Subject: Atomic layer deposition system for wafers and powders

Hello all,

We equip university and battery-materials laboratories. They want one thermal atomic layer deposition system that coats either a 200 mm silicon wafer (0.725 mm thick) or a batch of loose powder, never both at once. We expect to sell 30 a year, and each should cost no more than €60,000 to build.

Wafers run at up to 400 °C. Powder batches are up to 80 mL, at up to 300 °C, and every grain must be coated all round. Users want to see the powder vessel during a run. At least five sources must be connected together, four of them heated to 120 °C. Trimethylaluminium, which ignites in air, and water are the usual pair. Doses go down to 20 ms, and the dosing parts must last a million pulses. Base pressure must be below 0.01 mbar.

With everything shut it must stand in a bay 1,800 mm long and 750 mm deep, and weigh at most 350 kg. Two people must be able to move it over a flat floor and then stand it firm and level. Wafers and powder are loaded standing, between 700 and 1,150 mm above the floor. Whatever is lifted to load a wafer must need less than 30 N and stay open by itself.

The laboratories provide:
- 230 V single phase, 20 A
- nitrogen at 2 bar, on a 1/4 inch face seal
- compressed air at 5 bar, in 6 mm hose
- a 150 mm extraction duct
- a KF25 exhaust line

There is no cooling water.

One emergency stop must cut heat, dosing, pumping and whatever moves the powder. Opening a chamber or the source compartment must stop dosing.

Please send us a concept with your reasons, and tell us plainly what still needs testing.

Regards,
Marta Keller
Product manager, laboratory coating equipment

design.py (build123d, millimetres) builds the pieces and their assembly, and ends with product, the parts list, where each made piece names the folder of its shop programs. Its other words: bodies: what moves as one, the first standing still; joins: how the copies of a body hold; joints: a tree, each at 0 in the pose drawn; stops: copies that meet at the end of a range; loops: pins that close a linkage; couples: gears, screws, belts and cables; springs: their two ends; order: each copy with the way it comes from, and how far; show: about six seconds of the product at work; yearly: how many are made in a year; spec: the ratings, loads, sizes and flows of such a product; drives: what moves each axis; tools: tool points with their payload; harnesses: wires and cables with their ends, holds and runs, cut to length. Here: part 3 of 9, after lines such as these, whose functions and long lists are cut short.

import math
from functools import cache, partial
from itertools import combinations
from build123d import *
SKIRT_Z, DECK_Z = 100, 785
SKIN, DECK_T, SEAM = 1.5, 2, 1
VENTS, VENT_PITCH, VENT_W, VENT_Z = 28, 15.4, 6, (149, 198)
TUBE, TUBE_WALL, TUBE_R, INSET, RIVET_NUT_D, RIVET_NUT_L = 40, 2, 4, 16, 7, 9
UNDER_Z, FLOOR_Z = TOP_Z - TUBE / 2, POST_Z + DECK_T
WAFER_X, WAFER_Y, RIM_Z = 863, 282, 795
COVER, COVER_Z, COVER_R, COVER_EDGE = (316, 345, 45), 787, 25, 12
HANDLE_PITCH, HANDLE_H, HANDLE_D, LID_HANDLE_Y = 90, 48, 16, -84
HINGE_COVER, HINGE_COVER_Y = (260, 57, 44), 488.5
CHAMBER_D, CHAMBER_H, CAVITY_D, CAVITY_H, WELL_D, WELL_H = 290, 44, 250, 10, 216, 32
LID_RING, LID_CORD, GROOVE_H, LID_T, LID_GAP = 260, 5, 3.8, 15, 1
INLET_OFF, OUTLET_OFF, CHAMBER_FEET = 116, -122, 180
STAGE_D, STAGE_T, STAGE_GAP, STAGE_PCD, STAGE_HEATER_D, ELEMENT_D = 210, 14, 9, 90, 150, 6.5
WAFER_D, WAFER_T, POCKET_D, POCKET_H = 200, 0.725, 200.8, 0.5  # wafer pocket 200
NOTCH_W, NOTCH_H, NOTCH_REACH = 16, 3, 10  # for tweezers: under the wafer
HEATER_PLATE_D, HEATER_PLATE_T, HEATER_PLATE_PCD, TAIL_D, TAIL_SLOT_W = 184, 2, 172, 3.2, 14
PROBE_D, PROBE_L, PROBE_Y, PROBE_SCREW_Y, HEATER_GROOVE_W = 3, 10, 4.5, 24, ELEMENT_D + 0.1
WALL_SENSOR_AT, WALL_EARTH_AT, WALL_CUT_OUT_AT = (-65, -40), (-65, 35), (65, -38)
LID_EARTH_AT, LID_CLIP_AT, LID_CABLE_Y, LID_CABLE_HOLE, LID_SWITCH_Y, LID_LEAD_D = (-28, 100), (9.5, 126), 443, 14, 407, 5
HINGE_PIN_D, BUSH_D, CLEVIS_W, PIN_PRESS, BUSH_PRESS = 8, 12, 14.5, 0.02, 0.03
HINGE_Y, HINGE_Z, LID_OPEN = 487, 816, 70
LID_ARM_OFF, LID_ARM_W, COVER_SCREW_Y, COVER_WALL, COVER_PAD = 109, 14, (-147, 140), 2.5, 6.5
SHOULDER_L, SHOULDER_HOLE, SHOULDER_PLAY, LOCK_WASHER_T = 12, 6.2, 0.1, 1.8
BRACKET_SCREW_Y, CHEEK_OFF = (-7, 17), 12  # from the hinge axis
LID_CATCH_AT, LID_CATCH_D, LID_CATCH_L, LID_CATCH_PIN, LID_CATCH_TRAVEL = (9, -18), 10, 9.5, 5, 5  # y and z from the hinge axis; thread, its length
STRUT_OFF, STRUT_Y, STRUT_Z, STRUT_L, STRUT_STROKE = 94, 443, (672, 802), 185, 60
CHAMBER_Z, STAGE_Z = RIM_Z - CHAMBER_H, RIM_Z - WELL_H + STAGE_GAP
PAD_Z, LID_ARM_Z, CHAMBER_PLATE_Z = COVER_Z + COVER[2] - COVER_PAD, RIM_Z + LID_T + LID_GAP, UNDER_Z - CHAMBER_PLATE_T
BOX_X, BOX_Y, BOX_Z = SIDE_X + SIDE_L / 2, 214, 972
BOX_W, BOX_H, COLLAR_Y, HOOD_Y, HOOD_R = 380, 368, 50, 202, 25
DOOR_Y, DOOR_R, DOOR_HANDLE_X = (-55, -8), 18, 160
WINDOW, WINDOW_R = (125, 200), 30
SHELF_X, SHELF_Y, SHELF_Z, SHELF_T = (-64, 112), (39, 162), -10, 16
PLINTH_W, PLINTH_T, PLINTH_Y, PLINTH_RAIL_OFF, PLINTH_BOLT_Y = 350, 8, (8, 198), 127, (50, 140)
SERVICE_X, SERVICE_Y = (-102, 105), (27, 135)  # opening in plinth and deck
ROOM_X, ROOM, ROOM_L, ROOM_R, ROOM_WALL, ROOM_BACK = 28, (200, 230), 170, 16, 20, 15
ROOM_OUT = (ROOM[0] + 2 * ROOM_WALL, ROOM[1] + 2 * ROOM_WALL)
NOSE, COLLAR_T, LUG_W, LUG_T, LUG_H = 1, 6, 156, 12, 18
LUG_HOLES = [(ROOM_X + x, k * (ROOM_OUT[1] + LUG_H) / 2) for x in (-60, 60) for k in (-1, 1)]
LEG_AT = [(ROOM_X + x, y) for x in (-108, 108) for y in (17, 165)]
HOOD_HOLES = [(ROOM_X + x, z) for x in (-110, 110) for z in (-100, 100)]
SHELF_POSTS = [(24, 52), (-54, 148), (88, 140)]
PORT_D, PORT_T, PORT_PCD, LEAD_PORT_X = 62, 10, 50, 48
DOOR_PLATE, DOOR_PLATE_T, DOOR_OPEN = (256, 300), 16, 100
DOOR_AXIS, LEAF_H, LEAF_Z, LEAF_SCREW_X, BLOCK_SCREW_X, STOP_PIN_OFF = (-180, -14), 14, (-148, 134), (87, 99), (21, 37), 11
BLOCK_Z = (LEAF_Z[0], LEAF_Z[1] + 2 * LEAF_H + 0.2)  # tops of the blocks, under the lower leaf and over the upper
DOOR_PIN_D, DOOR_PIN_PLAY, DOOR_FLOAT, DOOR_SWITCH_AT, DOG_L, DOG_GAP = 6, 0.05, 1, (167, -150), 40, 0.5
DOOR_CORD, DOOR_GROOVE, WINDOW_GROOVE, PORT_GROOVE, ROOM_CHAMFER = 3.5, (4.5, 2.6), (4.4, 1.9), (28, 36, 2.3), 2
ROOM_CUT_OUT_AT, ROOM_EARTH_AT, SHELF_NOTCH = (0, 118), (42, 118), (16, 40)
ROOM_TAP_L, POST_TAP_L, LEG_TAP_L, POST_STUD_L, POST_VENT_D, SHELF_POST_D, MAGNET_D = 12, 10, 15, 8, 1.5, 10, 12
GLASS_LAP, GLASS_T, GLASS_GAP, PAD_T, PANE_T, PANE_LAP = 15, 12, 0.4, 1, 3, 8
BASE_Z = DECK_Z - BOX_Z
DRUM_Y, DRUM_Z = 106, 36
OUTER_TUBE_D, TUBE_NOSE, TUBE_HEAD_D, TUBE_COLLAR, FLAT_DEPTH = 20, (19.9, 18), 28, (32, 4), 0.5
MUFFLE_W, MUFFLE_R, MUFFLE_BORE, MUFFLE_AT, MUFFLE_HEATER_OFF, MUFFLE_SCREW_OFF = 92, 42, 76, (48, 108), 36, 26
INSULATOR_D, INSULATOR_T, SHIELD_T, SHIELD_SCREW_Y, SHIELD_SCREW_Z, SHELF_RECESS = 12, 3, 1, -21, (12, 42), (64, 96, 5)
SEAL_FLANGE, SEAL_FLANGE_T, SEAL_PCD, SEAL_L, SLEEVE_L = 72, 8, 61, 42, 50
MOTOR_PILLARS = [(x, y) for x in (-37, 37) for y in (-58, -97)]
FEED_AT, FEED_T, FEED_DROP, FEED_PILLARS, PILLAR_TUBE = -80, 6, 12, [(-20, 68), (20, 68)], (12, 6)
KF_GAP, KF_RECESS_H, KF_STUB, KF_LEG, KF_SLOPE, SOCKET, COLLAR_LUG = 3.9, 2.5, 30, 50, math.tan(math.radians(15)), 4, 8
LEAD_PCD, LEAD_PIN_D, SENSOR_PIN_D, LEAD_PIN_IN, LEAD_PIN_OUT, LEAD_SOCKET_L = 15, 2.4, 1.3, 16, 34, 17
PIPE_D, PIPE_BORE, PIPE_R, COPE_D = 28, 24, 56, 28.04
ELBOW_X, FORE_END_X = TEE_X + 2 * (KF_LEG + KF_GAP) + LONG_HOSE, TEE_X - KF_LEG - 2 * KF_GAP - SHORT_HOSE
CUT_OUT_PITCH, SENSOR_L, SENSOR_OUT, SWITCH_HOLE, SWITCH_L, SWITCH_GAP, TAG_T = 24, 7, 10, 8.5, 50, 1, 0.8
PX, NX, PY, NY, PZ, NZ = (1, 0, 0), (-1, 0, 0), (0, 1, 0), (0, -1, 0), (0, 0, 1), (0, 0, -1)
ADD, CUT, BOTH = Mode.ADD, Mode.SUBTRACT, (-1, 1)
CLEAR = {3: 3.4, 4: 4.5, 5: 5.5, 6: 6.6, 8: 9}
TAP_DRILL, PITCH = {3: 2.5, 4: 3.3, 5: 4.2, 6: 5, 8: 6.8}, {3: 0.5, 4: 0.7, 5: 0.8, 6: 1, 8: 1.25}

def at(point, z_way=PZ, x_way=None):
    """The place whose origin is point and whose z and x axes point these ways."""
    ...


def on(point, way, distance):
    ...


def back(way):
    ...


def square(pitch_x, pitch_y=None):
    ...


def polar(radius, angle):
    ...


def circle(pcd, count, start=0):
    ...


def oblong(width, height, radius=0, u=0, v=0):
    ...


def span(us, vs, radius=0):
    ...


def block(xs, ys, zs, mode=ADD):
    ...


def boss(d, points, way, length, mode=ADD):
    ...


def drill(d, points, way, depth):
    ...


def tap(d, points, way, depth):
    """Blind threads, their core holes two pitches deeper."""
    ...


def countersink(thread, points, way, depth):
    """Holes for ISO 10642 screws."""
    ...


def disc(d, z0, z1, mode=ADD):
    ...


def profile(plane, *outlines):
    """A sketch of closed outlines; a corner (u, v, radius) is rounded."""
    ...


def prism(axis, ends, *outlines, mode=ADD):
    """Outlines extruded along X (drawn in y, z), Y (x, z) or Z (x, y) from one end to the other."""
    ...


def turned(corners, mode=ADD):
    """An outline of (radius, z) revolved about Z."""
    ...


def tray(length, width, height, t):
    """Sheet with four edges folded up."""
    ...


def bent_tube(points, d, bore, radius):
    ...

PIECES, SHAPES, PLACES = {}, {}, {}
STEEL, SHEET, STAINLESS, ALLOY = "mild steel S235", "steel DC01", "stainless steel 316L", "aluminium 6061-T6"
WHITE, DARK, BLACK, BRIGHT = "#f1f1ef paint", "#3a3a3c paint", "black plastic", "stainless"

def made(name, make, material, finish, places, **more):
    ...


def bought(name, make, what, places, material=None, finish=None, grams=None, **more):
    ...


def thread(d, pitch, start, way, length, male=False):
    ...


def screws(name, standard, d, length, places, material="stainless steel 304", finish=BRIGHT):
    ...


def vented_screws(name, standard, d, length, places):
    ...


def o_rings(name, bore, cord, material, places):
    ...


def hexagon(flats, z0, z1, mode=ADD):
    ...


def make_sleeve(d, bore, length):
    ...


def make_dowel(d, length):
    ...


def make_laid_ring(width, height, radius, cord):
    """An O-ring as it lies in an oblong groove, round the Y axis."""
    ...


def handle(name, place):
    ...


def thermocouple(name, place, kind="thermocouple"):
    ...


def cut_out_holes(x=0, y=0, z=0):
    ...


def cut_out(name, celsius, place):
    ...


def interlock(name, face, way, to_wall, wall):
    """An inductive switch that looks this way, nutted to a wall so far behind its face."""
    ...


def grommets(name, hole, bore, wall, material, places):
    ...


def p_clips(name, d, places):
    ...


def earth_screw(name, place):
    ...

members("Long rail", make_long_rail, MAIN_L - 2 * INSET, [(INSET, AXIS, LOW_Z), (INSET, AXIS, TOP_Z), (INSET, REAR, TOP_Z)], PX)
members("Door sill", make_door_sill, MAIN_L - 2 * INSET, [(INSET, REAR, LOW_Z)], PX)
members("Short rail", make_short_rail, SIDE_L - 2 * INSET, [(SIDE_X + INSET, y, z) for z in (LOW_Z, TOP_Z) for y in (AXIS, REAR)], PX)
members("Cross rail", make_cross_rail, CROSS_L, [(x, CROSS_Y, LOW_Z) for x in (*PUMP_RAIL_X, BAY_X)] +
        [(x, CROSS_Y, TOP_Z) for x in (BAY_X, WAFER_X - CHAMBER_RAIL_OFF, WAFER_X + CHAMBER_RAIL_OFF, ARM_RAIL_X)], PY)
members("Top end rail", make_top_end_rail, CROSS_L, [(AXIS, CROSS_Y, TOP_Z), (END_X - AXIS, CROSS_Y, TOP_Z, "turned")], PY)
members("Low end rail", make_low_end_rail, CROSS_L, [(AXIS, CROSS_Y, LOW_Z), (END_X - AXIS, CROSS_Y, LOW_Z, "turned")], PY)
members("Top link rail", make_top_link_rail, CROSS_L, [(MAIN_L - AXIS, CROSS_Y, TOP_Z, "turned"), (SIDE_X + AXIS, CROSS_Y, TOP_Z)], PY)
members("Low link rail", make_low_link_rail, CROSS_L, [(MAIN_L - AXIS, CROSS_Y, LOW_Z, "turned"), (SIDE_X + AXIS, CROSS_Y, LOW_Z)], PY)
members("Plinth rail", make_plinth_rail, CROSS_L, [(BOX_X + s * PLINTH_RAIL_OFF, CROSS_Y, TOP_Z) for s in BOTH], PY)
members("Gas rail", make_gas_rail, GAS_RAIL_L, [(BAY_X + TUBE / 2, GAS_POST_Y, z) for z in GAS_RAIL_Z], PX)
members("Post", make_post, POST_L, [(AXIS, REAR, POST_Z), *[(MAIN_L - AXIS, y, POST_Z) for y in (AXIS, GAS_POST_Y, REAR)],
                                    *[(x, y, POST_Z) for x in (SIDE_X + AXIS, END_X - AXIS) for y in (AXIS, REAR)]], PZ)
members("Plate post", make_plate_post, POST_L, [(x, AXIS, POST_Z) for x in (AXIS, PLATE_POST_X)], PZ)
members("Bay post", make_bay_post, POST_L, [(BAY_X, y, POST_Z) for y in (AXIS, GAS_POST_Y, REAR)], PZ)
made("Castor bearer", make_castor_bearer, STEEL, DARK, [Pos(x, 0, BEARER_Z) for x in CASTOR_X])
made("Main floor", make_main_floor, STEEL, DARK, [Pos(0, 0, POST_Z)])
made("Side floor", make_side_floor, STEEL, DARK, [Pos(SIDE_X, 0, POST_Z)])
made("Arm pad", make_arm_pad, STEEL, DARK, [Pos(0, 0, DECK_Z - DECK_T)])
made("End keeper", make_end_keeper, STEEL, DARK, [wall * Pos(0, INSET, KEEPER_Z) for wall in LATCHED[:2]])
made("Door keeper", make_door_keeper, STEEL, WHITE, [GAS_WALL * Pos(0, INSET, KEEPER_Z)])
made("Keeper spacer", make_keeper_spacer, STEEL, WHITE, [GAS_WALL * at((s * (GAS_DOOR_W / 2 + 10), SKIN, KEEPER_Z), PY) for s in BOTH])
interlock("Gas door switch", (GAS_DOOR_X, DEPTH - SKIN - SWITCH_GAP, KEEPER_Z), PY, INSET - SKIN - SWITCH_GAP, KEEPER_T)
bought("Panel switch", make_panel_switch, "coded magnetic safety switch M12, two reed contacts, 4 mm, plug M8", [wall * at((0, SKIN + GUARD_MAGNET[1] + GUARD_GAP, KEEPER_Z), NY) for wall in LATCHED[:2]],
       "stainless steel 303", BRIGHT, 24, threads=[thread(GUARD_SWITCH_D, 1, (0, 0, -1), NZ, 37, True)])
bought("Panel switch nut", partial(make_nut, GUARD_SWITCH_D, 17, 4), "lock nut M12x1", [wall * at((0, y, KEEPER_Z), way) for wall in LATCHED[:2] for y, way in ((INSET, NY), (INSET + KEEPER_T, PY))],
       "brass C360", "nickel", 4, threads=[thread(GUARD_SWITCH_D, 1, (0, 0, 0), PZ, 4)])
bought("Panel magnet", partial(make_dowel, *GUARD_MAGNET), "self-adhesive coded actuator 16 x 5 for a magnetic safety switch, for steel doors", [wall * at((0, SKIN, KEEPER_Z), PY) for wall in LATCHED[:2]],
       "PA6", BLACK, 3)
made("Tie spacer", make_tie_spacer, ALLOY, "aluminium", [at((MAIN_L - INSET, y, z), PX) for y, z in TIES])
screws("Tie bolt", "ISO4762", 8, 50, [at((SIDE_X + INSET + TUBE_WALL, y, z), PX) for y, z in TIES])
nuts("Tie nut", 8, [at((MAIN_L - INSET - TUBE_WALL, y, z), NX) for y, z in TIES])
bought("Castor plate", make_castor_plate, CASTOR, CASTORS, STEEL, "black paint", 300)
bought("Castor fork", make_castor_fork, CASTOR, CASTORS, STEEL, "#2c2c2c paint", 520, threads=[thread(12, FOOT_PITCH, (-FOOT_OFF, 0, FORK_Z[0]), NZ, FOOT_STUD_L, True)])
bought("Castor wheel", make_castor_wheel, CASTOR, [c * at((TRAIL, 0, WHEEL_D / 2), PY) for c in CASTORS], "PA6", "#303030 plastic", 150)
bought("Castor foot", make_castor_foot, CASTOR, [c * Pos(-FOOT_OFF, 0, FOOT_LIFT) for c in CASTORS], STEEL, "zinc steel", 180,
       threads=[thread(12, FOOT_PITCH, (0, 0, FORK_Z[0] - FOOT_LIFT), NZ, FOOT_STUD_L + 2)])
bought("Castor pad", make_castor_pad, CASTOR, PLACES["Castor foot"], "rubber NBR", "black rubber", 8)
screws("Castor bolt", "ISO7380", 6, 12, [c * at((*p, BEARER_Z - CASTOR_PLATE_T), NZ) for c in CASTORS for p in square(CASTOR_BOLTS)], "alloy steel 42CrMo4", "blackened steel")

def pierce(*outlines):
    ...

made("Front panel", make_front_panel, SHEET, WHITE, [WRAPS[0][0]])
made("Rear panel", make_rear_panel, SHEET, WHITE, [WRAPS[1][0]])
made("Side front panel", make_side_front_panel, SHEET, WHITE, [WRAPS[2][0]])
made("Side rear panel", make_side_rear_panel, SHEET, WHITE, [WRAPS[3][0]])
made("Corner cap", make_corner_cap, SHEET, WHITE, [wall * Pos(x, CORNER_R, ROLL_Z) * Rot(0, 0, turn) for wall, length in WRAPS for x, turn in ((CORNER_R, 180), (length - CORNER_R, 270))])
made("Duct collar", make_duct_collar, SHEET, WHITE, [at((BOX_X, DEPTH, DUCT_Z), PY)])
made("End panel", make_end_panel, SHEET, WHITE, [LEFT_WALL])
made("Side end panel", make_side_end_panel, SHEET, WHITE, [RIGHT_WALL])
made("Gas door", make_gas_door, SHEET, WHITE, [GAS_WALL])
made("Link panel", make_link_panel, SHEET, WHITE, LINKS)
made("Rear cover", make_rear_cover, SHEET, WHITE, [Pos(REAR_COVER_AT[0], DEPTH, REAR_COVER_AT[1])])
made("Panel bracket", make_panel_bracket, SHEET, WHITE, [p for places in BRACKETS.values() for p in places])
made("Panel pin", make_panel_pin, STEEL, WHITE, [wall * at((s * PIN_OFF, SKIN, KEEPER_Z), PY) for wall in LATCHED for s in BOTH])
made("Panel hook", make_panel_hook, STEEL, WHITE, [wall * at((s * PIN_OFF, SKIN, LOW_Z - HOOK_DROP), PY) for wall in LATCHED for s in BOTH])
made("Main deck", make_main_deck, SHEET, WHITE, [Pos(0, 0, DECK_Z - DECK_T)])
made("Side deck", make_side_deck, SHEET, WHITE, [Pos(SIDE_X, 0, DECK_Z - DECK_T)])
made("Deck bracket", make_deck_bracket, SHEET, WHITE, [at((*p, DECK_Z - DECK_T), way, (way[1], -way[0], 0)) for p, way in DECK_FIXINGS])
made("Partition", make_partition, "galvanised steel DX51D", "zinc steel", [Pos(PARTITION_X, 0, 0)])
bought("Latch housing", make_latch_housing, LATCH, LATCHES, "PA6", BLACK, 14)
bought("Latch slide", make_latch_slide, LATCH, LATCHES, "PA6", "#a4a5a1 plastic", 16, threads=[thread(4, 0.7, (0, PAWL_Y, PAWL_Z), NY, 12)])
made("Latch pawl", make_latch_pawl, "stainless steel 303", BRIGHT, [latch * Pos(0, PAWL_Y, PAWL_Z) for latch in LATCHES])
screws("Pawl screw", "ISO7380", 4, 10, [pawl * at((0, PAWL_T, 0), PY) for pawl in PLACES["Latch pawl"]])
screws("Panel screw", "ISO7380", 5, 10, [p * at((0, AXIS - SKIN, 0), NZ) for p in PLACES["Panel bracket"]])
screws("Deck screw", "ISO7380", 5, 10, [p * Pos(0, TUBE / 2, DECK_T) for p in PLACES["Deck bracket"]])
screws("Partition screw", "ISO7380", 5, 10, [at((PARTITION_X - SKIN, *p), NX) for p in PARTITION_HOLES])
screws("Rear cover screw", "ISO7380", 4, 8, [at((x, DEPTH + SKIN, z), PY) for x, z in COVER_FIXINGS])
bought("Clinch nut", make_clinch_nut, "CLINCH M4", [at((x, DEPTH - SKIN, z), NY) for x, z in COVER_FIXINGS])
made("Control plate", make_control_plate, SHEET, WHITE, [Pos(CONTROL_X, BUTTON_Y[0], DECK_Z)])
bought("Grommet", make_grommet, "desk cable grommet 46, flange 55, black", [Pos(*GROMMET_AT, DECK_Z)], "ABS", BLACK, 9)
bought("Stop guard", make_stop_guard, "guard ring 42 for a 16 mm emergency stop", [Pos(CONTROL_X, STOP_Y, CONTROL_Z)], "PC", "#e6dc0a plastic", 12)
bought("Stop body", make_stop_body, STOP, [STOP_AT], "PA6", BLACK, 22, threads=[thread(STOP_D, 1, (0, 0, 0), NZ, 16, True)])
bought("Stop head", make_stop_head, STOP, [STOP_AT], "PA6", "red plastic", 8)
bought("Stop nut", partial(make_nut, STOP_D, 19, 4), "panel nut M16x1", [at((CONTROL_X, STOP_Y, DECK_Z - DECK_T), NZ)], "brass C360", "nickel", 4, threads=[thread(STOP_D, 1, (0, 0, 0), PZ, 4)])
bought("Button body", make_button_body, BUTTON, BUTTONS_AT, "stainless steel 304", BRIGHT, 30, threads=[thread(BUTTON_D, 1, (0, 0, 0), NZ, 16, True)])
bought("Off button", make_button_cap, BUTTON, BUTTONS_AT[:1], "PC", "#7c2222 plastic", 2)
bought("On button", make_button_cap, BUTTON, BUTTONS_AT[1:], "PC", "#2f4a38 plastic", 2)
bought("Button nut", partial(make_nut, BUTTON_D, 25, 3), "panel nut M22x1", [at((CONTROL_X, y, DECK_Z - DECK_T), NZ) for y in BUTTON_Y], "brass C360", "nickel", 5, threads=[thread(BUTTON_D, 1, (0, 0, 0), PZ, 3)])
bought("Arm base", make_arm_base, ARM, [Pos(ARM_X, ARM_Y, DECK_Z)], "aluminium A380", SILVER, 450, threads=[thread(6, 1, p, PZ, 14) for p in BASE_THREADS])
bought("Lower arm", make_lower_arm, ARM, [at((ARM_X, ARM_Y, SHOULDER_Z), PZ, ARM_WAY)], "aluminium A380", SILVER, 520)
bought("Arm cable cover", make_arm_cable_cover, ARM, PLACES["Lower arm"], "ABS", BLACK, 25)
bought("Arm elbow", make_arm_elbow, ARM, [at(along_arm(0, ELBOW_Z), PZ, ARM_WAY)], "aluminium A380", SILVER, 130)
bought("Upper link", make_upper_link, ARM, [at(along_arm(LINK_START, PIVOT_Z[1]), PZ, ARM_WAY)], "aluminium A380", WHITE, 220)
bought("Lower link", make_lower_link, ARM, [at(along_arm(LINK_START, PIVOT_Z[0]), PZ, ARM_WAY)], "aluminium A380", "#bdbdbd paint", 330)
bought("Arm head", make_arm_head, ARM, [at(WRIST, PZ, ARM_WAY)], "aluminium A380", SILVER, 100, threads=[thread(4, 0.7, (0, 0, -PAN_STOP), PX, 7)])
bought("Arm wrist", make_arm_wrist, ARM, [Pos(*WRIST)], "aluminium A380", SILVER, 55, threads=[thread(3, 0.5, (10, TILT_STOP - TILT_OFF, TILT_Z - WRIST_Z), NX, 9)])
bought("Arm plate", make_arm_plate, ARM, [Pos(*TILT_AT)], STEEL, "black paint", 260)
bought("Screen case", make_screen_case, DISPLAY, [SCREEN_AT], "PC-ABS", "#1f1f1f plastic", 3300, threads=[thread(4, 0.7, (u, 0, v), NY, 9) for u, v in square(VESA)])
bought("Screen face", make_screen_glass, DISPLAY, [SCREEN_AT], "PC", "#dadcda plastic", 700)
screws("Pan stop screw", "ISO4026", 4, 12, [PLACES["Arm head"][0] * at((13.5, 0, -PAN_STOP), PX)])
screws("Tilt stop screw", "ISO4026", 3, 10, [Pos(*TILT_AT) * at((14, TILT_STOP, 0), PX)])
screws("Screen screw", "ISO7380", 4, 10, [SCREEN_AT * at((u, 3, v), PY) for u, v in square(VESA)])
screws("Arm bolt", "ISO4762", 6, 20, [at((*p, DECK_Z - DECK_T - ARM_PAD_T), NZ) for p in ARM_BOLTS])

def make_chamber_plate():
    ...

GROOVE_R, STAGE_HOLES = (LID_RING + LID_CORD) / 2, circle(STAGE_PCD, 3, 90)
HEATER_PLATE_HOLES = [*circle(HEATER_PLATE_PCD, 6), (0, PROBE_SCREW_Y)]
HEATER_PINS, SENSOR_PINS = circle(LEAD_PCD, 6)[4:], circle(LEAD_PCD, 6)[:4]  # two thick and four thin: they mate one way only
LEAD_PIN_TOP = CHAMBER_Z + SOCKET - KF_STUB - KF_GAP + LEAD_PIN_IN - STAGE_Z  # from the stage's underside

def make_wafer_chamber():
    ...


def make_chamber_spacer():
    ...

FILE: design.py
def make_stage():
    with BuildPart() as stage:
        turned([(0, 0), (STAGE_D / 2 - 0.5, 0), (STAGE_D / 2, 0.5), (STAGE_D / 2, STAGE_T - 0.5), (STAGE_D / 2 - 0.5, STAGE_T), (0, STAGE_T)])
        disc(POCKET_D, STAGE_T - POCKET_H, STAGE_T, CUT)  # wafer pocket 200
        prism("Z", (STAGE_T - POCKET_H - NOTCH_H, STAGE_T), span((-NOTCH_W / 2, NOTCH_W / 2), (-STAGE_D, NOTCH_REACH - WAFER_D / 2), 5), mode=CUT)
        turned(oblong(HEATER_GROOVE_W, ELEMENT_D, 0, STAGE_HEATER_D / 2, ELEMENT_D / 2), CUT)
        prism("Z", (0, ELEMENT_D), [(-TAIL_SLOT_W / 2, -STAGE_HEATER_D / 2), (TAIL_SLOT_W / 2, -STAGE_HEATER_D / 2), (TAIL_SLOT_W / 2, 0, 4), (-TAIL_SLOT_W / 2, 0, 4)], mode=CUT)
        drill(PROBE_D + 0.1, [(0, PROBE_Y, 0)], PZ, PROBE_L)
        tap(4, [(*p, 0) for p in HEATER_PLATE_HOLES], PZ, 7.5)
        countersink(4, [(*p, STAGE_T - POCKET_H) for p in STAGE_HOLES], NZ, STAGE_T)
    return stage.part


def make_stage_heater():
    """Its cold ends hang down the centre port, where the feedthrough's pins plug into them."""
    ends = [(*p, LEAD_PIN_TOP - LEAD_SOCKET_L) for p in HEATER_PINS]
    with BuildPart() as heater:
        turned(oblong(ELEMENT_D, ELEMENT_D, 1, STAGE_HEATER_D / 2, ELEMENT_D / 2))
        for x, y, z in ends:
            bent_tube([(x, -STAGE_HEATER_D / 2, ELEMENT_D / 2), (x, y, ELEMENT_D / 2), (x, y, z + LEAD_SOCKET_L + 4)], TAIL_D, 0, 8)
        boss(6, ends, PZ, LEAD_SOCKET_L + 12)
        drill(LEAD_PIN_D, ends, PZ, LEAD_SOCKET_L + 2)
    return heater.part


def make_heater_plate():
    with BuildPart() as plate:
        disc(HEATER_PLATE_D, -HEATER_PLATE_T, 0)
        disc(PIPE_BORE, -HEATER_PLATE_T, 0, CUT)
        drill(CLEAR[4], [(*p, 0) for p in HEATER_PLATE_HOLES + STAGE_HOLES], NZ, HEATER_PLATE_T)
    return plate.part


def make_stage_sensor():
    plug = LEAD_PIN_TOP - LEAD_SOCKET_L
    with BuildPart() as sensor:
        disc(LEAD_PCD + 5, plug, plug + LEAD_SOCKET_L + 8)
        block((-LEAD_PCD, LEAD_PCD), (-LEAD_PCD, -2.5), (plug, 0), CUT)
        boss(PROBE_D, [(0, PROBE_Y, PROBE_L)], NZ, PROBE_L - plug)
        prism("Z", (-HEATER_PLATE_T - 1, -HEATER_PLATE_T), span((-4, 4), (1, PROBE_SCREW_Y + 5), 2))
        drill(CLEAR[4], [(0, PROBE_SCREW_Y, -HEATER_PLATE_T)], NZ, 1)
        drill(SENSOR_PIN_D, [(*p, plug) for p in SENSOR_PINS], PZ, LEAD_SOCKET_L + 2)
    return sensor.part


def make_stage_spacer():
    return make_sleeve(8, CLEAR[4], STAGE_GAP - HEATER_PLATE_T)


def make_wafer():
    with BuildPart() as wafer:
        disc(WAFER_D, 0, WAFER_T)
        prism("Z", (0, WAFER_T), [(0, 1 - WAFER_D / 2), (-2, -1 - WAFER_D / 2), (2, -1 - WAFER_D / 2)], mode=CUT)
    return wafer.part


def make_wall_heater():
    with BuildPart() as band:
        disc(CHAMBER_D + 6, 0, 26)
        block((-20, 20), (-CHAMBER_D / 2 - 22, -CHAMBER_D / 2 + 2), (2, 24))  # clamp and terminal box
        disc(CHAMBER_D, 0, 26, CUT)
    return band.part


WAFER_AT = Pos(WAFER_X, WAFER_Y, 0)
POCKET_Z = STAGE_Z + STAGE_T - POCKET_H
made("Chamber plate", make_chamber_plate, STEEL, DARK, [WAFER_AT * Pos(0, 0, CHAMBER_PLATE_Z)])
made("Wafer chamber", make_wafer_chamber, STAINLESS, BRIGHT, [WAFER_AT * Pos(0, 0, RIM_Z)])
made("Chamber spacer", make_chamber_spacer, "PEEK", "#c2ab84 plastic", [WAFER_AT * Pos(*p, UNDER_Z) for p in square(CHAMBER_FEET)])
made("Stage", make_stage, STAINLESS, BRIGHT, [WAFER_AT * Pos(0, 0, STAGE_Z)])
made("Stage spacer", make_stage_spacer, STAINLESS, BRIGHT, [WAFER_AT * Pos(*p, RIM_Z - WELL_H) for p in STAGE_HOLES])
made("Heater plate", make_heater_plate, STAINLESS, BRIGHT, PLACES["Stage"])
bought("Stage heater", make_stage_heater, "sheathed ring heater 150 x 6.5 square, cold ends with ceramic sockets, 115 V 900 W", PLACES["Stage"], "stainless steel 316", BRIGHT, 115)
bought("Stage sensor", make_stage_sensor, "sheathed duplex thermocouple type K, 3 mm, with fixing tab and ceramic socket, 900 C", PLACES["Stage"], "stainless steel 316", BRIGHT, 7)
thermocouple("Wall sensor", WAFER_AT * at((*WALL_SENSOR_AT, CHAMBER_Z), NZ))
cut_out("Wall cut-out", 200, WAFER_AT * at((*WALL_CUT_OUT_AT, CHAMBER_Z), NZ))
earth_screw("Wall earth screw", WAFER_AT * at((*WALL_EARTH_AT, CHAMBER_Z), NZ))
bought("Wall heater", make_wall_heater, "clamp band heater mica, 290 x 26, 230 V 600 W", [WAFER_AT * Pos(0, 0, CHAMBER_Z + 2)], "stainless steel 304", BRIGHT, 380)
bought("Wafer", make_wafer, "silicon wafer 200", [WAFER_AT * Pos(0, 0, POCKET_Z)], "silicon", "#5a6078 paint", 53, prop=True)
o_rings("Lid seal", LID_RING, LID_CORD, "rubber FFKM", [WAFER_AT * Pos(0, 0, RIM_Z - GROOVE_H + LID_CORD / 2)])
screws("Chamber screw", "ISO4762", 6, 25, [WAFER_AT * at((*p, CHAMBER_PLATE_Z), NZ) for p in square(CHAMBER_FEET)])
vented_screws("Stage screw", "ISO10642", 4, 30, [WAFER_AT * Pos(*p, POCKET_Z) for p in STAGE_HOLES])
vented_screws("Heater plate screw", "ISO7380", 4, 8, [WAFER_AT * at((*p, STAGE_Z - HEATER_PLATE_T - (p == HEATER_PLATE_HOLES[-1])), NZ) for p in HEATER_PLATE_HOLES])


# ================================================================ lid
# The lid rocks on a shoulder screw in each arm, so its own weight lays it on the seal all round; the vacuum then draws it down as drawn.
# The washers keep its heat from arms and cover.
LID_HOLES = [(s * LID_ARM_OFF, 0) for s in BOTH]
ARM_LOW, ARM_TOP, TO_CENTRE = LID_ARM_Z - HINGE_Z, PAD_Z - HINGE_Z, WAFER_Y - HINGE_Y  # from the hinge axis
HEEL_W, HEEL_L, ANCHOR_T, BRACKET_FRONT, CLEVIS_R = 12, 24, 12, 15, 5
CLEVIS = [(-HEEL_W / 2, -HEEL_L - 7), (-BRACKET_FRONT, -16)]  # floor and lower end of the slot: for the heel, which stops on its floor, and for the hub
HINGE_BACK = HINGE_COVER_Y + HINGE_COVER[1] / 2 - SKIN - HINGE_Y
HINGE_SCREW_Z = DECK_Z + 16
COVER_HOLES = [(s * HANDLE_PITCH / 2, LID_HANDLE_Y, COVER[2]) for s in BOTH]
COVER_ROOM = PAD_Z - COVER_Z
COVER_NOTCHES = [((-14, 14), 32), *[((s * (STRUT_OFF - 10), s * (LID_ARM_OFF + 8.5)), COVER_ROOM) for s in BOTH]]  # for the heater's leads, the arms and the springs


def make_lid():
    with BuildPart() as lid:
        disc(CHAMBER_D, 0, LID_T)
        chamfer(lid.edges().filter_by(GeomType.CIRCLE), 1)
        tap(5, [(*p, LID_T) for p in LID_HOLES], NZ, 11)
        tap(4, [(*p, LID_T) for p in (LID_EARTH_AT, LID_CLIP_AT)], NZ, 8.5)
    return lid.part


def make_lid_arm():
    w, nose, eye = LID_ARM_W / 2, TO_CENTRE + COVER_SCREW_Y[0] - 9, (STRUT_Y - HINGE_Y, STRUT_Z[1] - HINGE_Z)
    tip, side = polar(HEEL_L, LID_OPEN - 90), polar(HEEL_W / 2, LID_OPEN)
    with BuildPart() as arm:
        prism("X", (-w, w), [(nose, ARM_LOW), (eye[0] - 12, ARM_LOW, 4), (eye[0] - 7, eye[1] - 7, 5), (eye[0] + 7, eye[1] - 7, 5), (eye[0] + 12, ARM_LOW, 4), (0, ARM_LOW), (0, ARM_TOP), (nose, ARM_TOP)])
        prism("X", (-w, w), [side, back(side), on(tip, side, -1), on(tip, side, 1)])  # heel, plumb when the lid is open
        with Locations(at((-w, 0, 0), PX, PZ)):
            disc(2 * ARM_TOP, 0, LID_ARM_W)
        fillet([edge for edge in arm.edges().filter_by(Axis.X) if abs(edge.center().length - ARM_TOP) < 0.01 and edge.center().Z < ARM_TOP - 1], 3.5)
        drill(BUSH_D - BUSH_PRESS, [(-w, 0, 0)], PX, LID_ARM_W)
        drill(5, [(-w, *eye)], PX, LID_ARM_W)
        drill(SHOULDER_HOLE, [(0, TO_CENTRE, ARM_LOW)], PZ, SHOULDER_L)
        drill(11, [(0, TO_CENTRE, ARM_LOW - LID_GAP + SHOULDER_L - SHOULDER_PLAY)], PZ, SHOULDER_L)
        drill(CLEAR[3], [(0, TO_CENTRE + y, ARM_TOP) for y in COVER_SCREW_Y], NZ, ARM_TOP - ARM_LOW)
        heel_way = (0, *polar(1, LID_OPEN - 90))
        extrude(profile(Plane(at(on((0, 0, 0), heel_way, 14), heel_way, PX)), [(w + 1, 0), (w + 1, HEEL_W / 2 + 1), (w - HEEL_W / 2, HEEL_W / 2 + 1)]),
                HEEL_L, dir=heel_way, mode=CUT)  # ramp that pushes the catch back as the lid opens
    return arm.part


def make_hinge_bracket():
    foot, gap = UNDER_Z - HINGE_Z, CLEVIS_W / 2
    with BuildPart() as bracket:
        block((-17, 17), (-BRACKET_FRONT, HINGE_BACK), (foot, ARM_TOP))
        for floor, end in CLEVIS:
            prism("Y", (floor, HINGE_BACK), [(-gap, ARM_TOP), (-gap, end, CLEVIS_R), (gap, end, CLEVIS_R), (gap, ARM_TOP)], mode=CUT)
        drill(HINGE_PIN_D - PIN_PRESS, [(-17, 0, 0)], PX, 34)
        drill(LID_CATCH_D, [(17, *LID_CATCH_AT)], NX, 17)
        tap(6, [(0, y, foot) for y in BRACKET_SCREW_Y], PZ, 15)
        tap(4, [(s * CHEEK_OFF, HINGE_BACK, HINGE_SCREW_Z - HINGE_Z) for s in BOTH], NY, 10)
    return bracket.part


def make_spring_anchor():
    w, y, z = LID_ARM_W / 2, STRUT_Y - HINGE_Y, STRUT_Z[0] - CHAMBER_PLATE_Z
    with BuildPart() as anchor:
        prism("X", (-w, w), [(26, 0), (y + 8, 0), (y - 8, z + 10, 10), (y - 8, z - 8, 6), (y + 10, z - 8, 6), (-17, -ANCHOR_T, 4), (26, -ANCHOR_T)])
        drill(5, [(-w, y, z)], PX, LID_ARM_W)
        drill(CLEAR[6], [(0, v, 0) for v in BRACKET_SCREW_Y], NZ, ANCHOR_T)
    return anchor.part


def cover_outline(inset):
    return oblong(COVER[0] - 2 * inset, COVER[1] - 2 * inset, COVER_R - inset)


def make_lid_cover():
    with BuildPart() as cover:
        prism("Z", (0, COVER[2]), cover_outline(0))
        fillet(cover.edges().group_by(Axis.Z)[-1], COVER_EDGE)
        prism("Z", (0, COVER_ROOM), cover_outline(COVER_WALL), mode=CUT)
        prism("Z", (0, COVER[2] - COVER_WALL), span([s * (COVER[0] / 2 - COVER_EDGE) for s in BOTH], (LID_HANDLE_Y + 14, COVER_SCREW_Y[1] - 10), 16), mode=CUT)  # thins the roof between its fixings
        prism("Y", (COVER[1] / 2 - COVER_WALL, COVER[1] / 2), *[span(xs, (0, top)) for xs, top in COVER_NOTCHES], mode=CUT)
        drill(CLEAR[6], COVER_HOLES, NZ, COVER_PAD)
        tap(3, [(s * LID_ARM_OFF, y, COVER_ROOM) for s in BOTH for y in COVER_SCREW_Y], PZ, 5)
    return cover.part


def make_hinge_cover():
    """Lies on its top face, with its front toward +y."""
    length, width, height = HINGE_COVER
    with BuildPart() as cover:
        tray(length, width, height, SKIN)
        for s in BOTH:
            block((s * (LID_ARM_OFF - 8), s * (LID_ARM_OFF + 8)), (-11, width / 2), (0, height), CUT)
            block((s * (STRUT_OFF - 10), s * LID_ARM_OFF), (width / 2 - 8, width / 2), (0, height), CUT)
        drill(CLEAR[4], [(s * (LID_ARM_OFF - CHEEK_OFF), -width / 2, DECK_Z + height - HINGE_SCREW_Z) for s in BOTH], PY, SKIN)
        drill(16, [(length / 2, HINGE_COVER_Y - HINGE_Y - LID_CATCH_AT[0], DECK_Z + height - HINGE_Z - LID_CATCH_AT[1])], NX, SKIN)  # for the catch
    return cover.part


def make_lid_catch_body():
    with BuildPart() as body:
        disc(LID_CATCH_D, -LID_CATCH_L, 0)
        hexagon(12, 0, 9)
        disc(LID_CATCH_PIN + 0.1, -LID_CATCH_L, 9, CUT)
        disc(7.6, -6, LID_CATCH_TRAVEL - 4, CUT)
    return body.part


def make_lid_catch_pin():
    """Its collar stops it at both ends of its travel."""
    with BuildPart() as pin:
        disc(LID_CATCH_PIN, -LID_CATCH_L - LID_CATCH_TRAVEL, 10)
        disc(7.5, -6, -4)
        disc(18, 9.5, 22)
    return pin.part


def strut_eye():
    boss(12, [(-3, 0, 0)], PX, 6)
    block((-3, 3), (-4.8, 4.8), (0, 16))
    drill(6.1, [(-3, 0, 0)], PX, 6)


def make_strut_tube():
    with BuildPart() as tube:
        turned([(0, 16), (7.5, 16, 3), (7.5, 106, 1.5), (3.1, 106), (3.1, 22), (0, 22)])
        strut_eye()
    return tube.part


def make_strut_rod():
    with BuildPart() as rod:
        disc(6, 16, STRUT_L - STRUT_STROKE - 24)
        strut_eye()
    return rod.part


def make_shoulder_screw():
    top = SHOULDER_L + 4.5
    with BuildPart() as screw:
        turned([(0, -9.5), (2.5, -9.5), (2.5, 0), (3, 0), (3, SHOULDER_L), (5, SHOULDER_L), (5, top), (0, top)])
        hexagon(3, top - 2.5, top, CUT)
    return screw.part

def shoulder_screws(name, places):
    bought(name, make_shoulder_screw, "shoulder screw 6 x 12, M5, ISO 7379, 12.9, with locking patch", places, "alloy steel 42CrMo4", "blackened steel", 7, threads=[thread(5, 0.8, (0, 0, 0), NZ, 9.5, True)])


HINGES = [Pos(WAFER_X + s * LID_ARM_OFF, HINGE_Y, HINGE_Z) for s in BOTH]
STRUT_PINS = [at((WAFER_X + s * (LID_ARM_OFF - LID_ARM_W / 2), STRUT_Y, z), (-s, 0, 0)) for z in STRUT_Z for s in BOTH]
STRUT = "gas spring with eyes 6/15, stroke 60, length 185, 70 N"
made("Lid", make_lid, ALLOY, "aluminium", [WAFER_AT * Pos(0, 0, RIM_Z)])
made("Lid arm", make_lid_arm, ALLOY, "black anodised", HINGES)
made("Hinge bracket", make_hinge_bracket, ALLOY, "black anodised", HINGES, threads=[thread(LID_CATCH_D, 1, (17, *LID_CATCH_AT), NX, 17 - CLEVIS_W / 2)])
made("Spring anchor", make_spring_anchor, ALLOY, "aluminium", [h * Pos(0, 0, CHAMBER_PLATE_Z - HINGE_Z) for h in HINGES])
made("Lid cover", make_lid_cover, ALLOY, WHITE, [WAFER_AT * Pos(0, 0, COVER_Z)])
made("Hinge cover", make_hinge_cover, SHEET, DARK, [at((WAFER_X, HINGE_COVER_Y, DECK_Z + HINGE_COVER[2]), NZ)])
handle("Lid handle", WAFER_AT * Pos(0, LID_HANDLE_Y, COVER_Z + COVER[2]))
bought("Lid heater", partial(make_sleeve, 190, 0, 8), "insulated silicone heater mat 190, 230 V 200 W, self-adhesive, with type K sensor and thermal fuse", [WAFER_AT * Pos(0, 0, RIM_Z + LID_T)], "silicone", "#b5492f rubber", 140)
earth_screw("Lid earth screw", WAFER_AT * Pos(*LID_EARTH_AT, RIM_Z + LID_T))
p_clips("Lid clip", LID_LEAD_D, [WAFER_AT * Pos(*LID_CLIP_AT, RIM_Z + LID_T)])
grommets("Lid grommet", LID_CABLE_HOLE, 10, DECK_T, "silicone", [Pos(WAFER_X, LID_CABLE_Y, DECK_Z)])
interlock("Lid switch", (WAFER_X + LID_ARM_OFF, LID_SWITCH_Y, LID_ARM_Z - SWITCH_GAP), PZ, LID_ARM_Z - SWITCH_GAP - DECK_Z, DECK_T)
bought("Hinge bush", partial(make_sleeve, BUSH_D, HINGE_PIN_D + 0.05, LID_ARM_W), "sintered bronze bush 8 x 12 x 14", [h * at((-LID_ARM_W / 2, 0, 0), PX) for h in HINGES], "sintered bronze", "bronze", 6)
bought("Hinge pin", partial(make_dowel, HINGE_PIN_D, 32), "ISO2338 8x32", [h * at((-16, 0, 0), PX) for h in HINGES])
LID_CATCH = "indexing plunger M10x1, short thread, pin 5, stroke 5, with pull knob, stainless steel"
bought("Lid catch body", make_lid_catch_body, LID_CATCH, [HINGES[1] * at((17, *LID_CATCH_AT), PX)], "stainless steel 303", BRIGHT, 11, threads=[thread(LID_CATCH_D, 1, (0, 0, 0), NZ, LID_CATCH_L, True)])
bought("Lid catch pin", make_lid_catch_pin, LID_CATCH, PLACES["Lid catch body"], "stainless steel 303", BRIGHT, 29)
bought("Strut tube", make_strut_tube, STRUT, [at((WAFER_X + s * STRUT_OFF, STRUT_Y, STRUT_Z[1]), NZ) for s in BOTH], STEEL, "black paint", 53)
bought("Strut rod", make_strut_rod, STRUT, [Pos(WAFER_X + s * STRUT_OFF, STRUT_Y, STRUT_Z[0]) for s in BOTH], "steel C45", "chrome", 27)
shoulder_screws("Strut pin", STRUT_PINS)
bought("Strut spacer", partial(make_sleeve, 10, SHOULDER_HOLE, 5), "spacer sleeve 6.2 x 10 x 5", STRUT_PINS, "PA6", "white plastic", 0.3)
shoulder_screws("Lid screw", [WAFER_AT * Pos(*p, RIM_Z + LID_T) for p in LID_HOLES])
bought("Lid washer", partial(make_sleeve, 12, 6.4, LID_GAP), "PEEK washer 6.4 x 12 x 1", PLACES["Lid screw"], "PEEK", "#c2ab84 plastic", 0.1)
bought("Lock washer", partial(make_sleeve, 7, 3.4, LOCK_WASHER_T), "wedge lock washer pair M3, 3.4 x 7 x 1.8", [WAFER_AT * at((s * LID_ARM_OFF, y, LID_ARM_Z), NZ) for s in BOTH for y in COVER_SCREW_Y],
       "zinc steel", BRIGHT, 0.3)
screws("Lid cover screw", "ISO4762", 3, 20, [washer * Pos(0, 0, LOCK_WASHER_T) for washer in PLACES["Lock washer"]])
screws("Lid handle screw", "ISO7380", 6, 16, [WAFER_AT * at((s * HANDLE_PITCH / 2, LID_HANDLE_Y, PAD_Z), NZ) for s in BOTH])
screws("Bracket screw", "ISO4762", 6, 30, [p * at((0, y, -ANCHOR_T), NZ) for p in PLACES["Spring anchor"] for y in BRACKET_SCREW_Y])
screws("Hinge cover screw", "ISO7380", 4, 8, [at((WAFER_X + s * (LID_ARM_OFF - CHEEK_OFF), HINGE_Y + HINGE_BACK + SKIN, HINGE_SCREW_Z), PY) for s in BOTH])


# ================================================================ powder chamber and its housing
BOX = Pos(BOX_X, BOX_Y, BOX_Z)
LEFT_FACE, UNDERSIDE = ROOM_X - ROOM_OUT[0] / 2, -ROOM_OUT[1] / 2
PORTS = [(ELBOW_X - BOX_X, WAFER_Y - BOX_Y), (LEAD_PORT_X, WAFER_Y - BOX_Y)]  # pump, heater leads
DOOR_RING = (ROOM[0] + ROOM_WALL, ROOM[1] + ROOM_WALL, ROOM_R + ROOM_WALL / 2)
WINDOW_RING = (WINDOW[0] + 14, WINDOW[1] + 14, WINDOW_R + 7)
HOOD_Z = (BASE_Z + PLINTH_T, BOX_H / 2)


def grown(outline, by, u=0):
    return oblong(outline[0] + 2 * by, outline[1] + 2 * by, outline[2] + by, u)


def window(by=0):
    return grown((*WINDOW, WINDOW_R), by)


LUG_Y, DRUM_PORT = (NOSE + COLLAR_T, NOSE + COLLAR_T + LUG_T), (LEFT_FACE, DRUM_Y, DRUM_Z)
ROOM_THREADS = [  # size, places, way in, length
    (5, [(LEFT_FACE, DRUM_Y + u, DRUM_Z + v) for u, v in circle(SEAL_PCD, 4, 45) + MOTOR_PILLARS + FEED_PILLARS], PX, ROOM_TAP_L),
    (5, [(x + u, y + v, UNDERSIDE) for x, y in PORTS for u, v in circle(PORT_PCD, 4, 45)], PZ, ROOM_TAP_L),
    (6, [(*p, UNDERSIDE) for p in LEG_AT], PZ, LEG_TAP_L),
    (4, [(*ROOM_EARTH_AT, UNDERSIDE)], PZ, POST_TAP_L),
    (3, cut_out_holes(*ROOM_CUT_OUT_AT, UNDERSIDE), PZ, 7),
    (5, [(x, ROOM_L + ROOM_BACK, z) for x, z in HOOD_HOLES], NY, ROOM_TAP_L),
    (5, [(*p, -ROOM[1] / 2) for p in SHELF_POSTS], NZ, POST_TAP_L)]


def make_powder_chamber():
    with BuildPart() as chamber:
        prism("Y", (0, ROOM_L + ROOM_BACK), oblong(*ROOM_OUT, 0, ROOM_X))
        chamfer(chamber.edges().filter_by(Axis.Y), ROOM_CHAMFER)
        prism("Y", LUG_Y, oblong(LUG_W, ROOM_OUT[1] + 2 * LUG_H, 0, ROOM_X))
        prism("Y", (0, DOOR_GROOVE[1]), grown(DOOR_RING, DOOR_GROOVE[0] / 2, ROOM_X), mode=CUT)
        prism("Y", (0, DOOR_GROOVE[1]), grown(DOOR_RING, -DOOR_GROOVE[0] / 2, ROOM_X))
        prism("Y", (0, ROOM_L), oblong(*ROOM, ROOM_R, ROOM_X), mode=CUT)
        drill(6, [(x, LUG_Y[0], z) for x, z in LUG_HOLES], PY, LUG_T)
        drill(OUTER_TUBE_D + 2, [DRUM_PORT], PX, ROOM_WALL)
        drill(PIPE_BORE, [(*p, UNDERSIDE) for p in PORTS], PZ, ROOM_WALL)
        for threads in ROOM_THREADS:
            tap(*threads)
    return chamber.part


def make_plinth():
    with BuildPart() as plinth:
        prism("Z", (0, PLINTH_T), span((-PLINTH_W / 2, PLINTH_W / 2), PLINTH_Y, 4))
        prism("Z", (0, PLINTH_T), span(SERVICE_X, SERVICE_Y, 8), mode=CUT)
        drill(8, [(s * PLINTH_RAIL_OFF, y, 0) for s in BOTH for y in PLINTH_BOLT_Y], PZ, PLINTH_T)
        countersink(6, [(*p, 0) for p in LEG_AT], PZ, PLINTH_T)
    return plinth.part


def make_chamber_leg():
    return make_sleeve(16, CLEAR[6], UNDERSIDE - HOOD_Z[0])


def collar_outline(inset, radius):
    w, top = BOX_W / 2 - inset, BOX_H / 2 - inset
    return [(w, BASE_Z), (w, top, radius), (-w, top, radius), (-w, BASE_Z)]


BLOCK_HOLES = [(DOOR_AXIS[0] + x, z - LEAF_H / 2) for z in BLOCK_Z for x in BLOCK_SCREW_X]


def make_collar_plate():
    with BuildPart() as plate:
        prism("Y", (0, COLLAR_T), collar_outline(DECK_T, DECK_T))
        prism("Y", (0, COLLAR_T), oblong(ROOM_OUT[0] + 1, ROOM_OUT[1] + 1, 3, ROOM_X), mode=CUT)
        countersink(6, [(x, 0, z) for x, z in LUG_HOLES], PY, COLLAR_T)
        drill(CLEAR[5], [(x, 0, z) for x, z in BLOCK_HOLES], PY, COLLAR_T)
        drill(SWITCH_HOLE, [(DOOR_SWITCH_AT[0], 0, DOOR_SWITCH_AT[1])], PY, COLLAR_T)
    return plate.part


def make_collar_rim():
    with BuildPart() as rim:
        prism("Y", (NOSE, COLLAR_Y), collar_outline(0, 2 * DECK_T) + collar_outline(DECK_T, DECK_T)[::-1])
    return rim.part


def make_collar_back():
    with BuildPart() as frame:
        prism("Y", (-DECK_T, 0), collar_outline(DECK_T, DECK_T) + collar_outline(12, HOOD_R - 10)[::-1])
    return frame.part


def make_hood():
    def outline(t):
        w, low, top, r = BOX_W / 2 - t, HOOD_Z[0] + t, HOOD_Z[1] - t, HOOD_R - t
        return [(BOX_W / 2 - HOOD_R - 15, low), (w, low, r), (w, top, r), (-w, top, r), (-w, low, r), (HOOD_R + 15 - BOX_W / 2, low)]
    with BuildPart() as hood:
        prism("Y", (COLLAR_Y, HOOD_Y - SKIN), outline(0) + outline(SKIN)[::-1])
    return hood.part


def make_hood_back():
    with BuildPart() as sheet:
        prism("Y", (0, SKIN), span((-BOX_W / 2, BOX_W / 2), HOOD_Z, HOOD_R))
        drill(CLEAR[5], [(x, 0, z) for x, z in HOOD_HOLES], PY, SKIN)
        pierce(*[oblong(VENT_W, 50, 2.5, -165 + VENT_PITCH * k, z) for k in range(5) for z in (-110, 115)])  # air for the drive
    return sheet.part


def make_hood_spacer():
    return make_sleeve(12, CLEAR[5], HOOD_Y - SKIN - ROOM_L - ROOM_BACK)


MUFFLE_HOLES = [(LEFT_FACE + sum(MUFFLE_AT) / 2, DRUM_Y + s * MUFFLE_SCREW_OFF) for s in BOTH]
SHELF_POST_L = SHELF_Z - SHELF_T + ROOM[1] / 2
POST_RELIEF, POST_VENTS, POST_CROSS_D = (3.8, 2), (5, SHELF_POST_L - 16), 3


def make_shelf():
    with BuildPart() as shelf:
        prism("Z", (-SHELF_T, 0), [*span(SHELF_X, SHELF_Y, 4), *[(SHELF_X[0] + u * SHELF_NOTCH[0], DRUM_Y + v * SHELF_NOTCH[1] / 2, 7) for u, v in ((0, 1), (1, 1), (1, -1), (0, -1))]])  # notch for the leads
        prism("Z", (-INSULATOR_T, 0), oblong(*SHELF_RECESS, MUFFLE_HOLES[0][0], DRUM_Y), mode=CUT)  # clear of the muffle
        countersink(5, [(*p, 0) for p in SHELF_POSTS], NZ, SHELF_T)
        countersink(5, [(*p, -SHELF_T) for p in MUFFLE_HOLES], PZ, SHELF_T)
    return shelf.part


def make_shelf_post():
    tip, r = -POST_STUD_L, SHELF_POST_D / 2
    with BuildPart() as post:
        turned([(0, tip), (1.9, tip), (2.5, tip + 0.6), (2.5, -POST_RELIEF[1]), (POST_RELIEF[0] / 2, -POST_RELIEF[1]), (POST_RELIEF[0] / 2, 0), (r, 0), (r, SHELF_POST_L), (0, SHELF_POST_L)])
        tap(5, [(0, 0, SHELF_POST_L)], NZ, ROOM_TAP_L)
        disc(POST_VENT_D, tip, POST_VENTS[0], CUT)
        disc(TAP_DRILL[5], POST_VENTS[1] - 2, SHELF_POST_L, CUT)
        drill(POST_CROSS_D, [(-r, 0, z) for z in POST_VENTS], PX, SHELF_POST_D)  # vent both threads, and take a tommy bar
    return post.part


def make_port_flange():
    with BuildPart() as flange:
        disc(PORT_D, 0, PORT_T)
        chamfer(flange.edges().filter_by(GeomType.CIRCLE), 0.5)
        disc(PIPE_BORE, 0, PORT_T, CUT)
        disc(PIPE_D + 0.1, PORT_T - SOCKET, PORT_T, CUT)
        turned(span([d / 2 for d in PORT_GROOVE[:2]], (0, PORT_GROOVE[2])), CUT)
        drill(CLEAR[5], [(*p, 0) for p in circle(PORT_PCD, 4, 45)], PZ, PORT_T)
    return flange.part


made("Powder chamber", make_powder_chamber, ALLOY, "aluminium", [BOX], threads=[thread(5, 0.8, (*p, -ROOM[1] / 2), NZ, POST_TAP_L) for p in SHELF_POSTS])
made("Plinth", make_plinth, STEEL, "black paint", [BOX * Pos(0, 0, BASE_Z)])
made("Chamber leg", make_chamber_leg, "stainless steel 304", BRIGHT, [BOX * Pos(*p, HOOD_Z[0]) for p in LEG_AT])
made("Collar plate", make_collar_plate, STEEL, WHITE, [BOX * Pos(0, NOSE, 0)])
made("Collar rim", make_collar_rim, SHEET, WHITE, [BOX])
made("Collar back", make_collar_back, SHEET, WHITE, [BOX * Pos(0, COLLAR_Y, 0)])
made("Hood", make_hood, SHEET, WHITE, [BOX])
made("Hood back", make_hood_back, SHEET, WHITE, [BOX * Pos(0, HOOD_Y - SKIN, 0)])
made("Hood spacer", make_hood_spacer, STEEL, WHITE, [BOX * at((x, ROOM_L + ROOM_BACK, z), PY) for x, z in HOOD_HOLES])
made("Shelf", make_shelf, STAINLESS, BRIGHT, [BOX * Pos(0, 0, SHELF_Z)])
made("Shelf post", make_shelf_post, STAINLESS, BRIGHT, [BOX * Pos(*p, -ROOM[1] / 2) for p in SHELF_POSTS], threads=[thread(5, 0.8, (0, 0, -POST_STUD_L), PZ, POST_STUD_L - POST_RELIEF[1], True)])
made("Port flange", make_port_flange, STAINLESS, BRIGHT, [BOX * at((*p, UNDERSIDE), NZ) for p in PORTS])
SEAL_SLACK = DOOR_GROOVE[0] - DOOR_CORD  # the ring is stretched by 4 %, and clings to its groove's inner wall
bought("Door seal", partial(make_laid_ring, DOOR_RING[0] - SEAL_SLACK, DOOR_RING[1] - SEAL_SLACK, DOOR_RING[2] - SEAL_SLACK / 2, DOOR_CORD), "O-ring 270 x 3.5, FKM",
       [BOX * Pos(ROOM_X, DOOR_GROOVE[1] - DOOR_CORD / 2, 0)], "rubber FKM", "black rubber", 15)
o_rings("Port seal", 28, 3, "rubber FKM", [p * Pos(0, 0, 0.8) for p in PLACES["Port flange"]])
screws("Port screw", "ISO4762", 5, 20, [p * Pos(*q, PORT_T) for p in PLACES["Port flange"] for q in circle(PORT_PCD, 4, 45)])
screws("Leg screw", "ISO10642", 6, 65, [BOX * at((*p, BASE_Z), NZ) for p in LEG_AT])
screws("Plinth bolt", "ISO4762", 8, 12, [at((BOX_X + s * PLINTH_RAIL_OFF, BOX_Y + y, UNDER_Z + TUBE - TUBE_WALL), NZ) for s in BOTH for y in PLINTH_BOLT_Y])
screws("Collar screw", "ISO10642", 6, 16, [BOX * at((x, NOSE, z), NY) for x, z in LUG_HOLES])
screws("Hood screw", "ISO7380", 5, 25, [BOX * at((x, HOOD_Y, z), PY) for x, z in HOOD_HOLES])
screws("Shelf screw", "ISO10642", 5, 25, [BOX * Pos(*p, SHELF_Z) for p in SHELF_POSTS])
vented_screws("Muffle screw", "ISO10642", 5, 25, [BOX * at((*p, SHELF_Z - SHELF_T), NZ) for p in MUFFLE_HOLES])
cut_out("Reactor cut-out", 80, BOX * at((*ROOM_CUT_OUT_AT, UNDERSIDE), NZ))
earth_screw("Reactor earth screw", BOX * at((*ROOM_EARTH_AT, UNDERSIDE), NZ))


# ================================================================ powder door
FACE_BACK, GLASS_Y = DOOR_Y[0] + DECK_T, -DOOR_PLATE_T - GLASS_GAP
LEAF_BACK, LEAF_T = -DOOR_PLATE_T - DOOR_AXIS[1], 12  # from the hinge axis


def make_door_face():
    with BuildPart() as face:
        prism("Y", (0, DECK_T), oblong(BOX_W, BOX_H, DOOR_R))
        prism("Y", (0, DECK_T), window(), mode=CUT)
        drill(CLEAR[6], [(DOOR_HANDLE_X, 0, s * HANDLE_PITCH / 2) for s in BOTH], PY, DECK_T)
    return face.part


def make_door_rim():
    with BuildPart() as rim:
        prism("Y", (FACE_BACK, DOOR_Y[1]), oblong(BOX_W, BOX_H, DOOR_R))
        prism("Y", (FACE_BACK, DOOR_Y[1]), grown((BOX_W, BOX_H, DOOR_R), -SKIN), mode=CUT)
    return rim.part


def make_door_post():
    with BuildPart() as post:
        disc(12, 0, -DOOR_PLATE_T - FACE_BACK)
        tap(5, [(0, 0, 0)], PZ, ROOM_TAP_L)
    return post.part


def make_switch_dog():
    return make_sleeve(12, 0, DOG_L)


LEAF_HOLES = [(DOOR_AXIS[0] + x, z + LEAF_H / 2) for z in LEAF_Z for x in LEAF_SCREW_X]
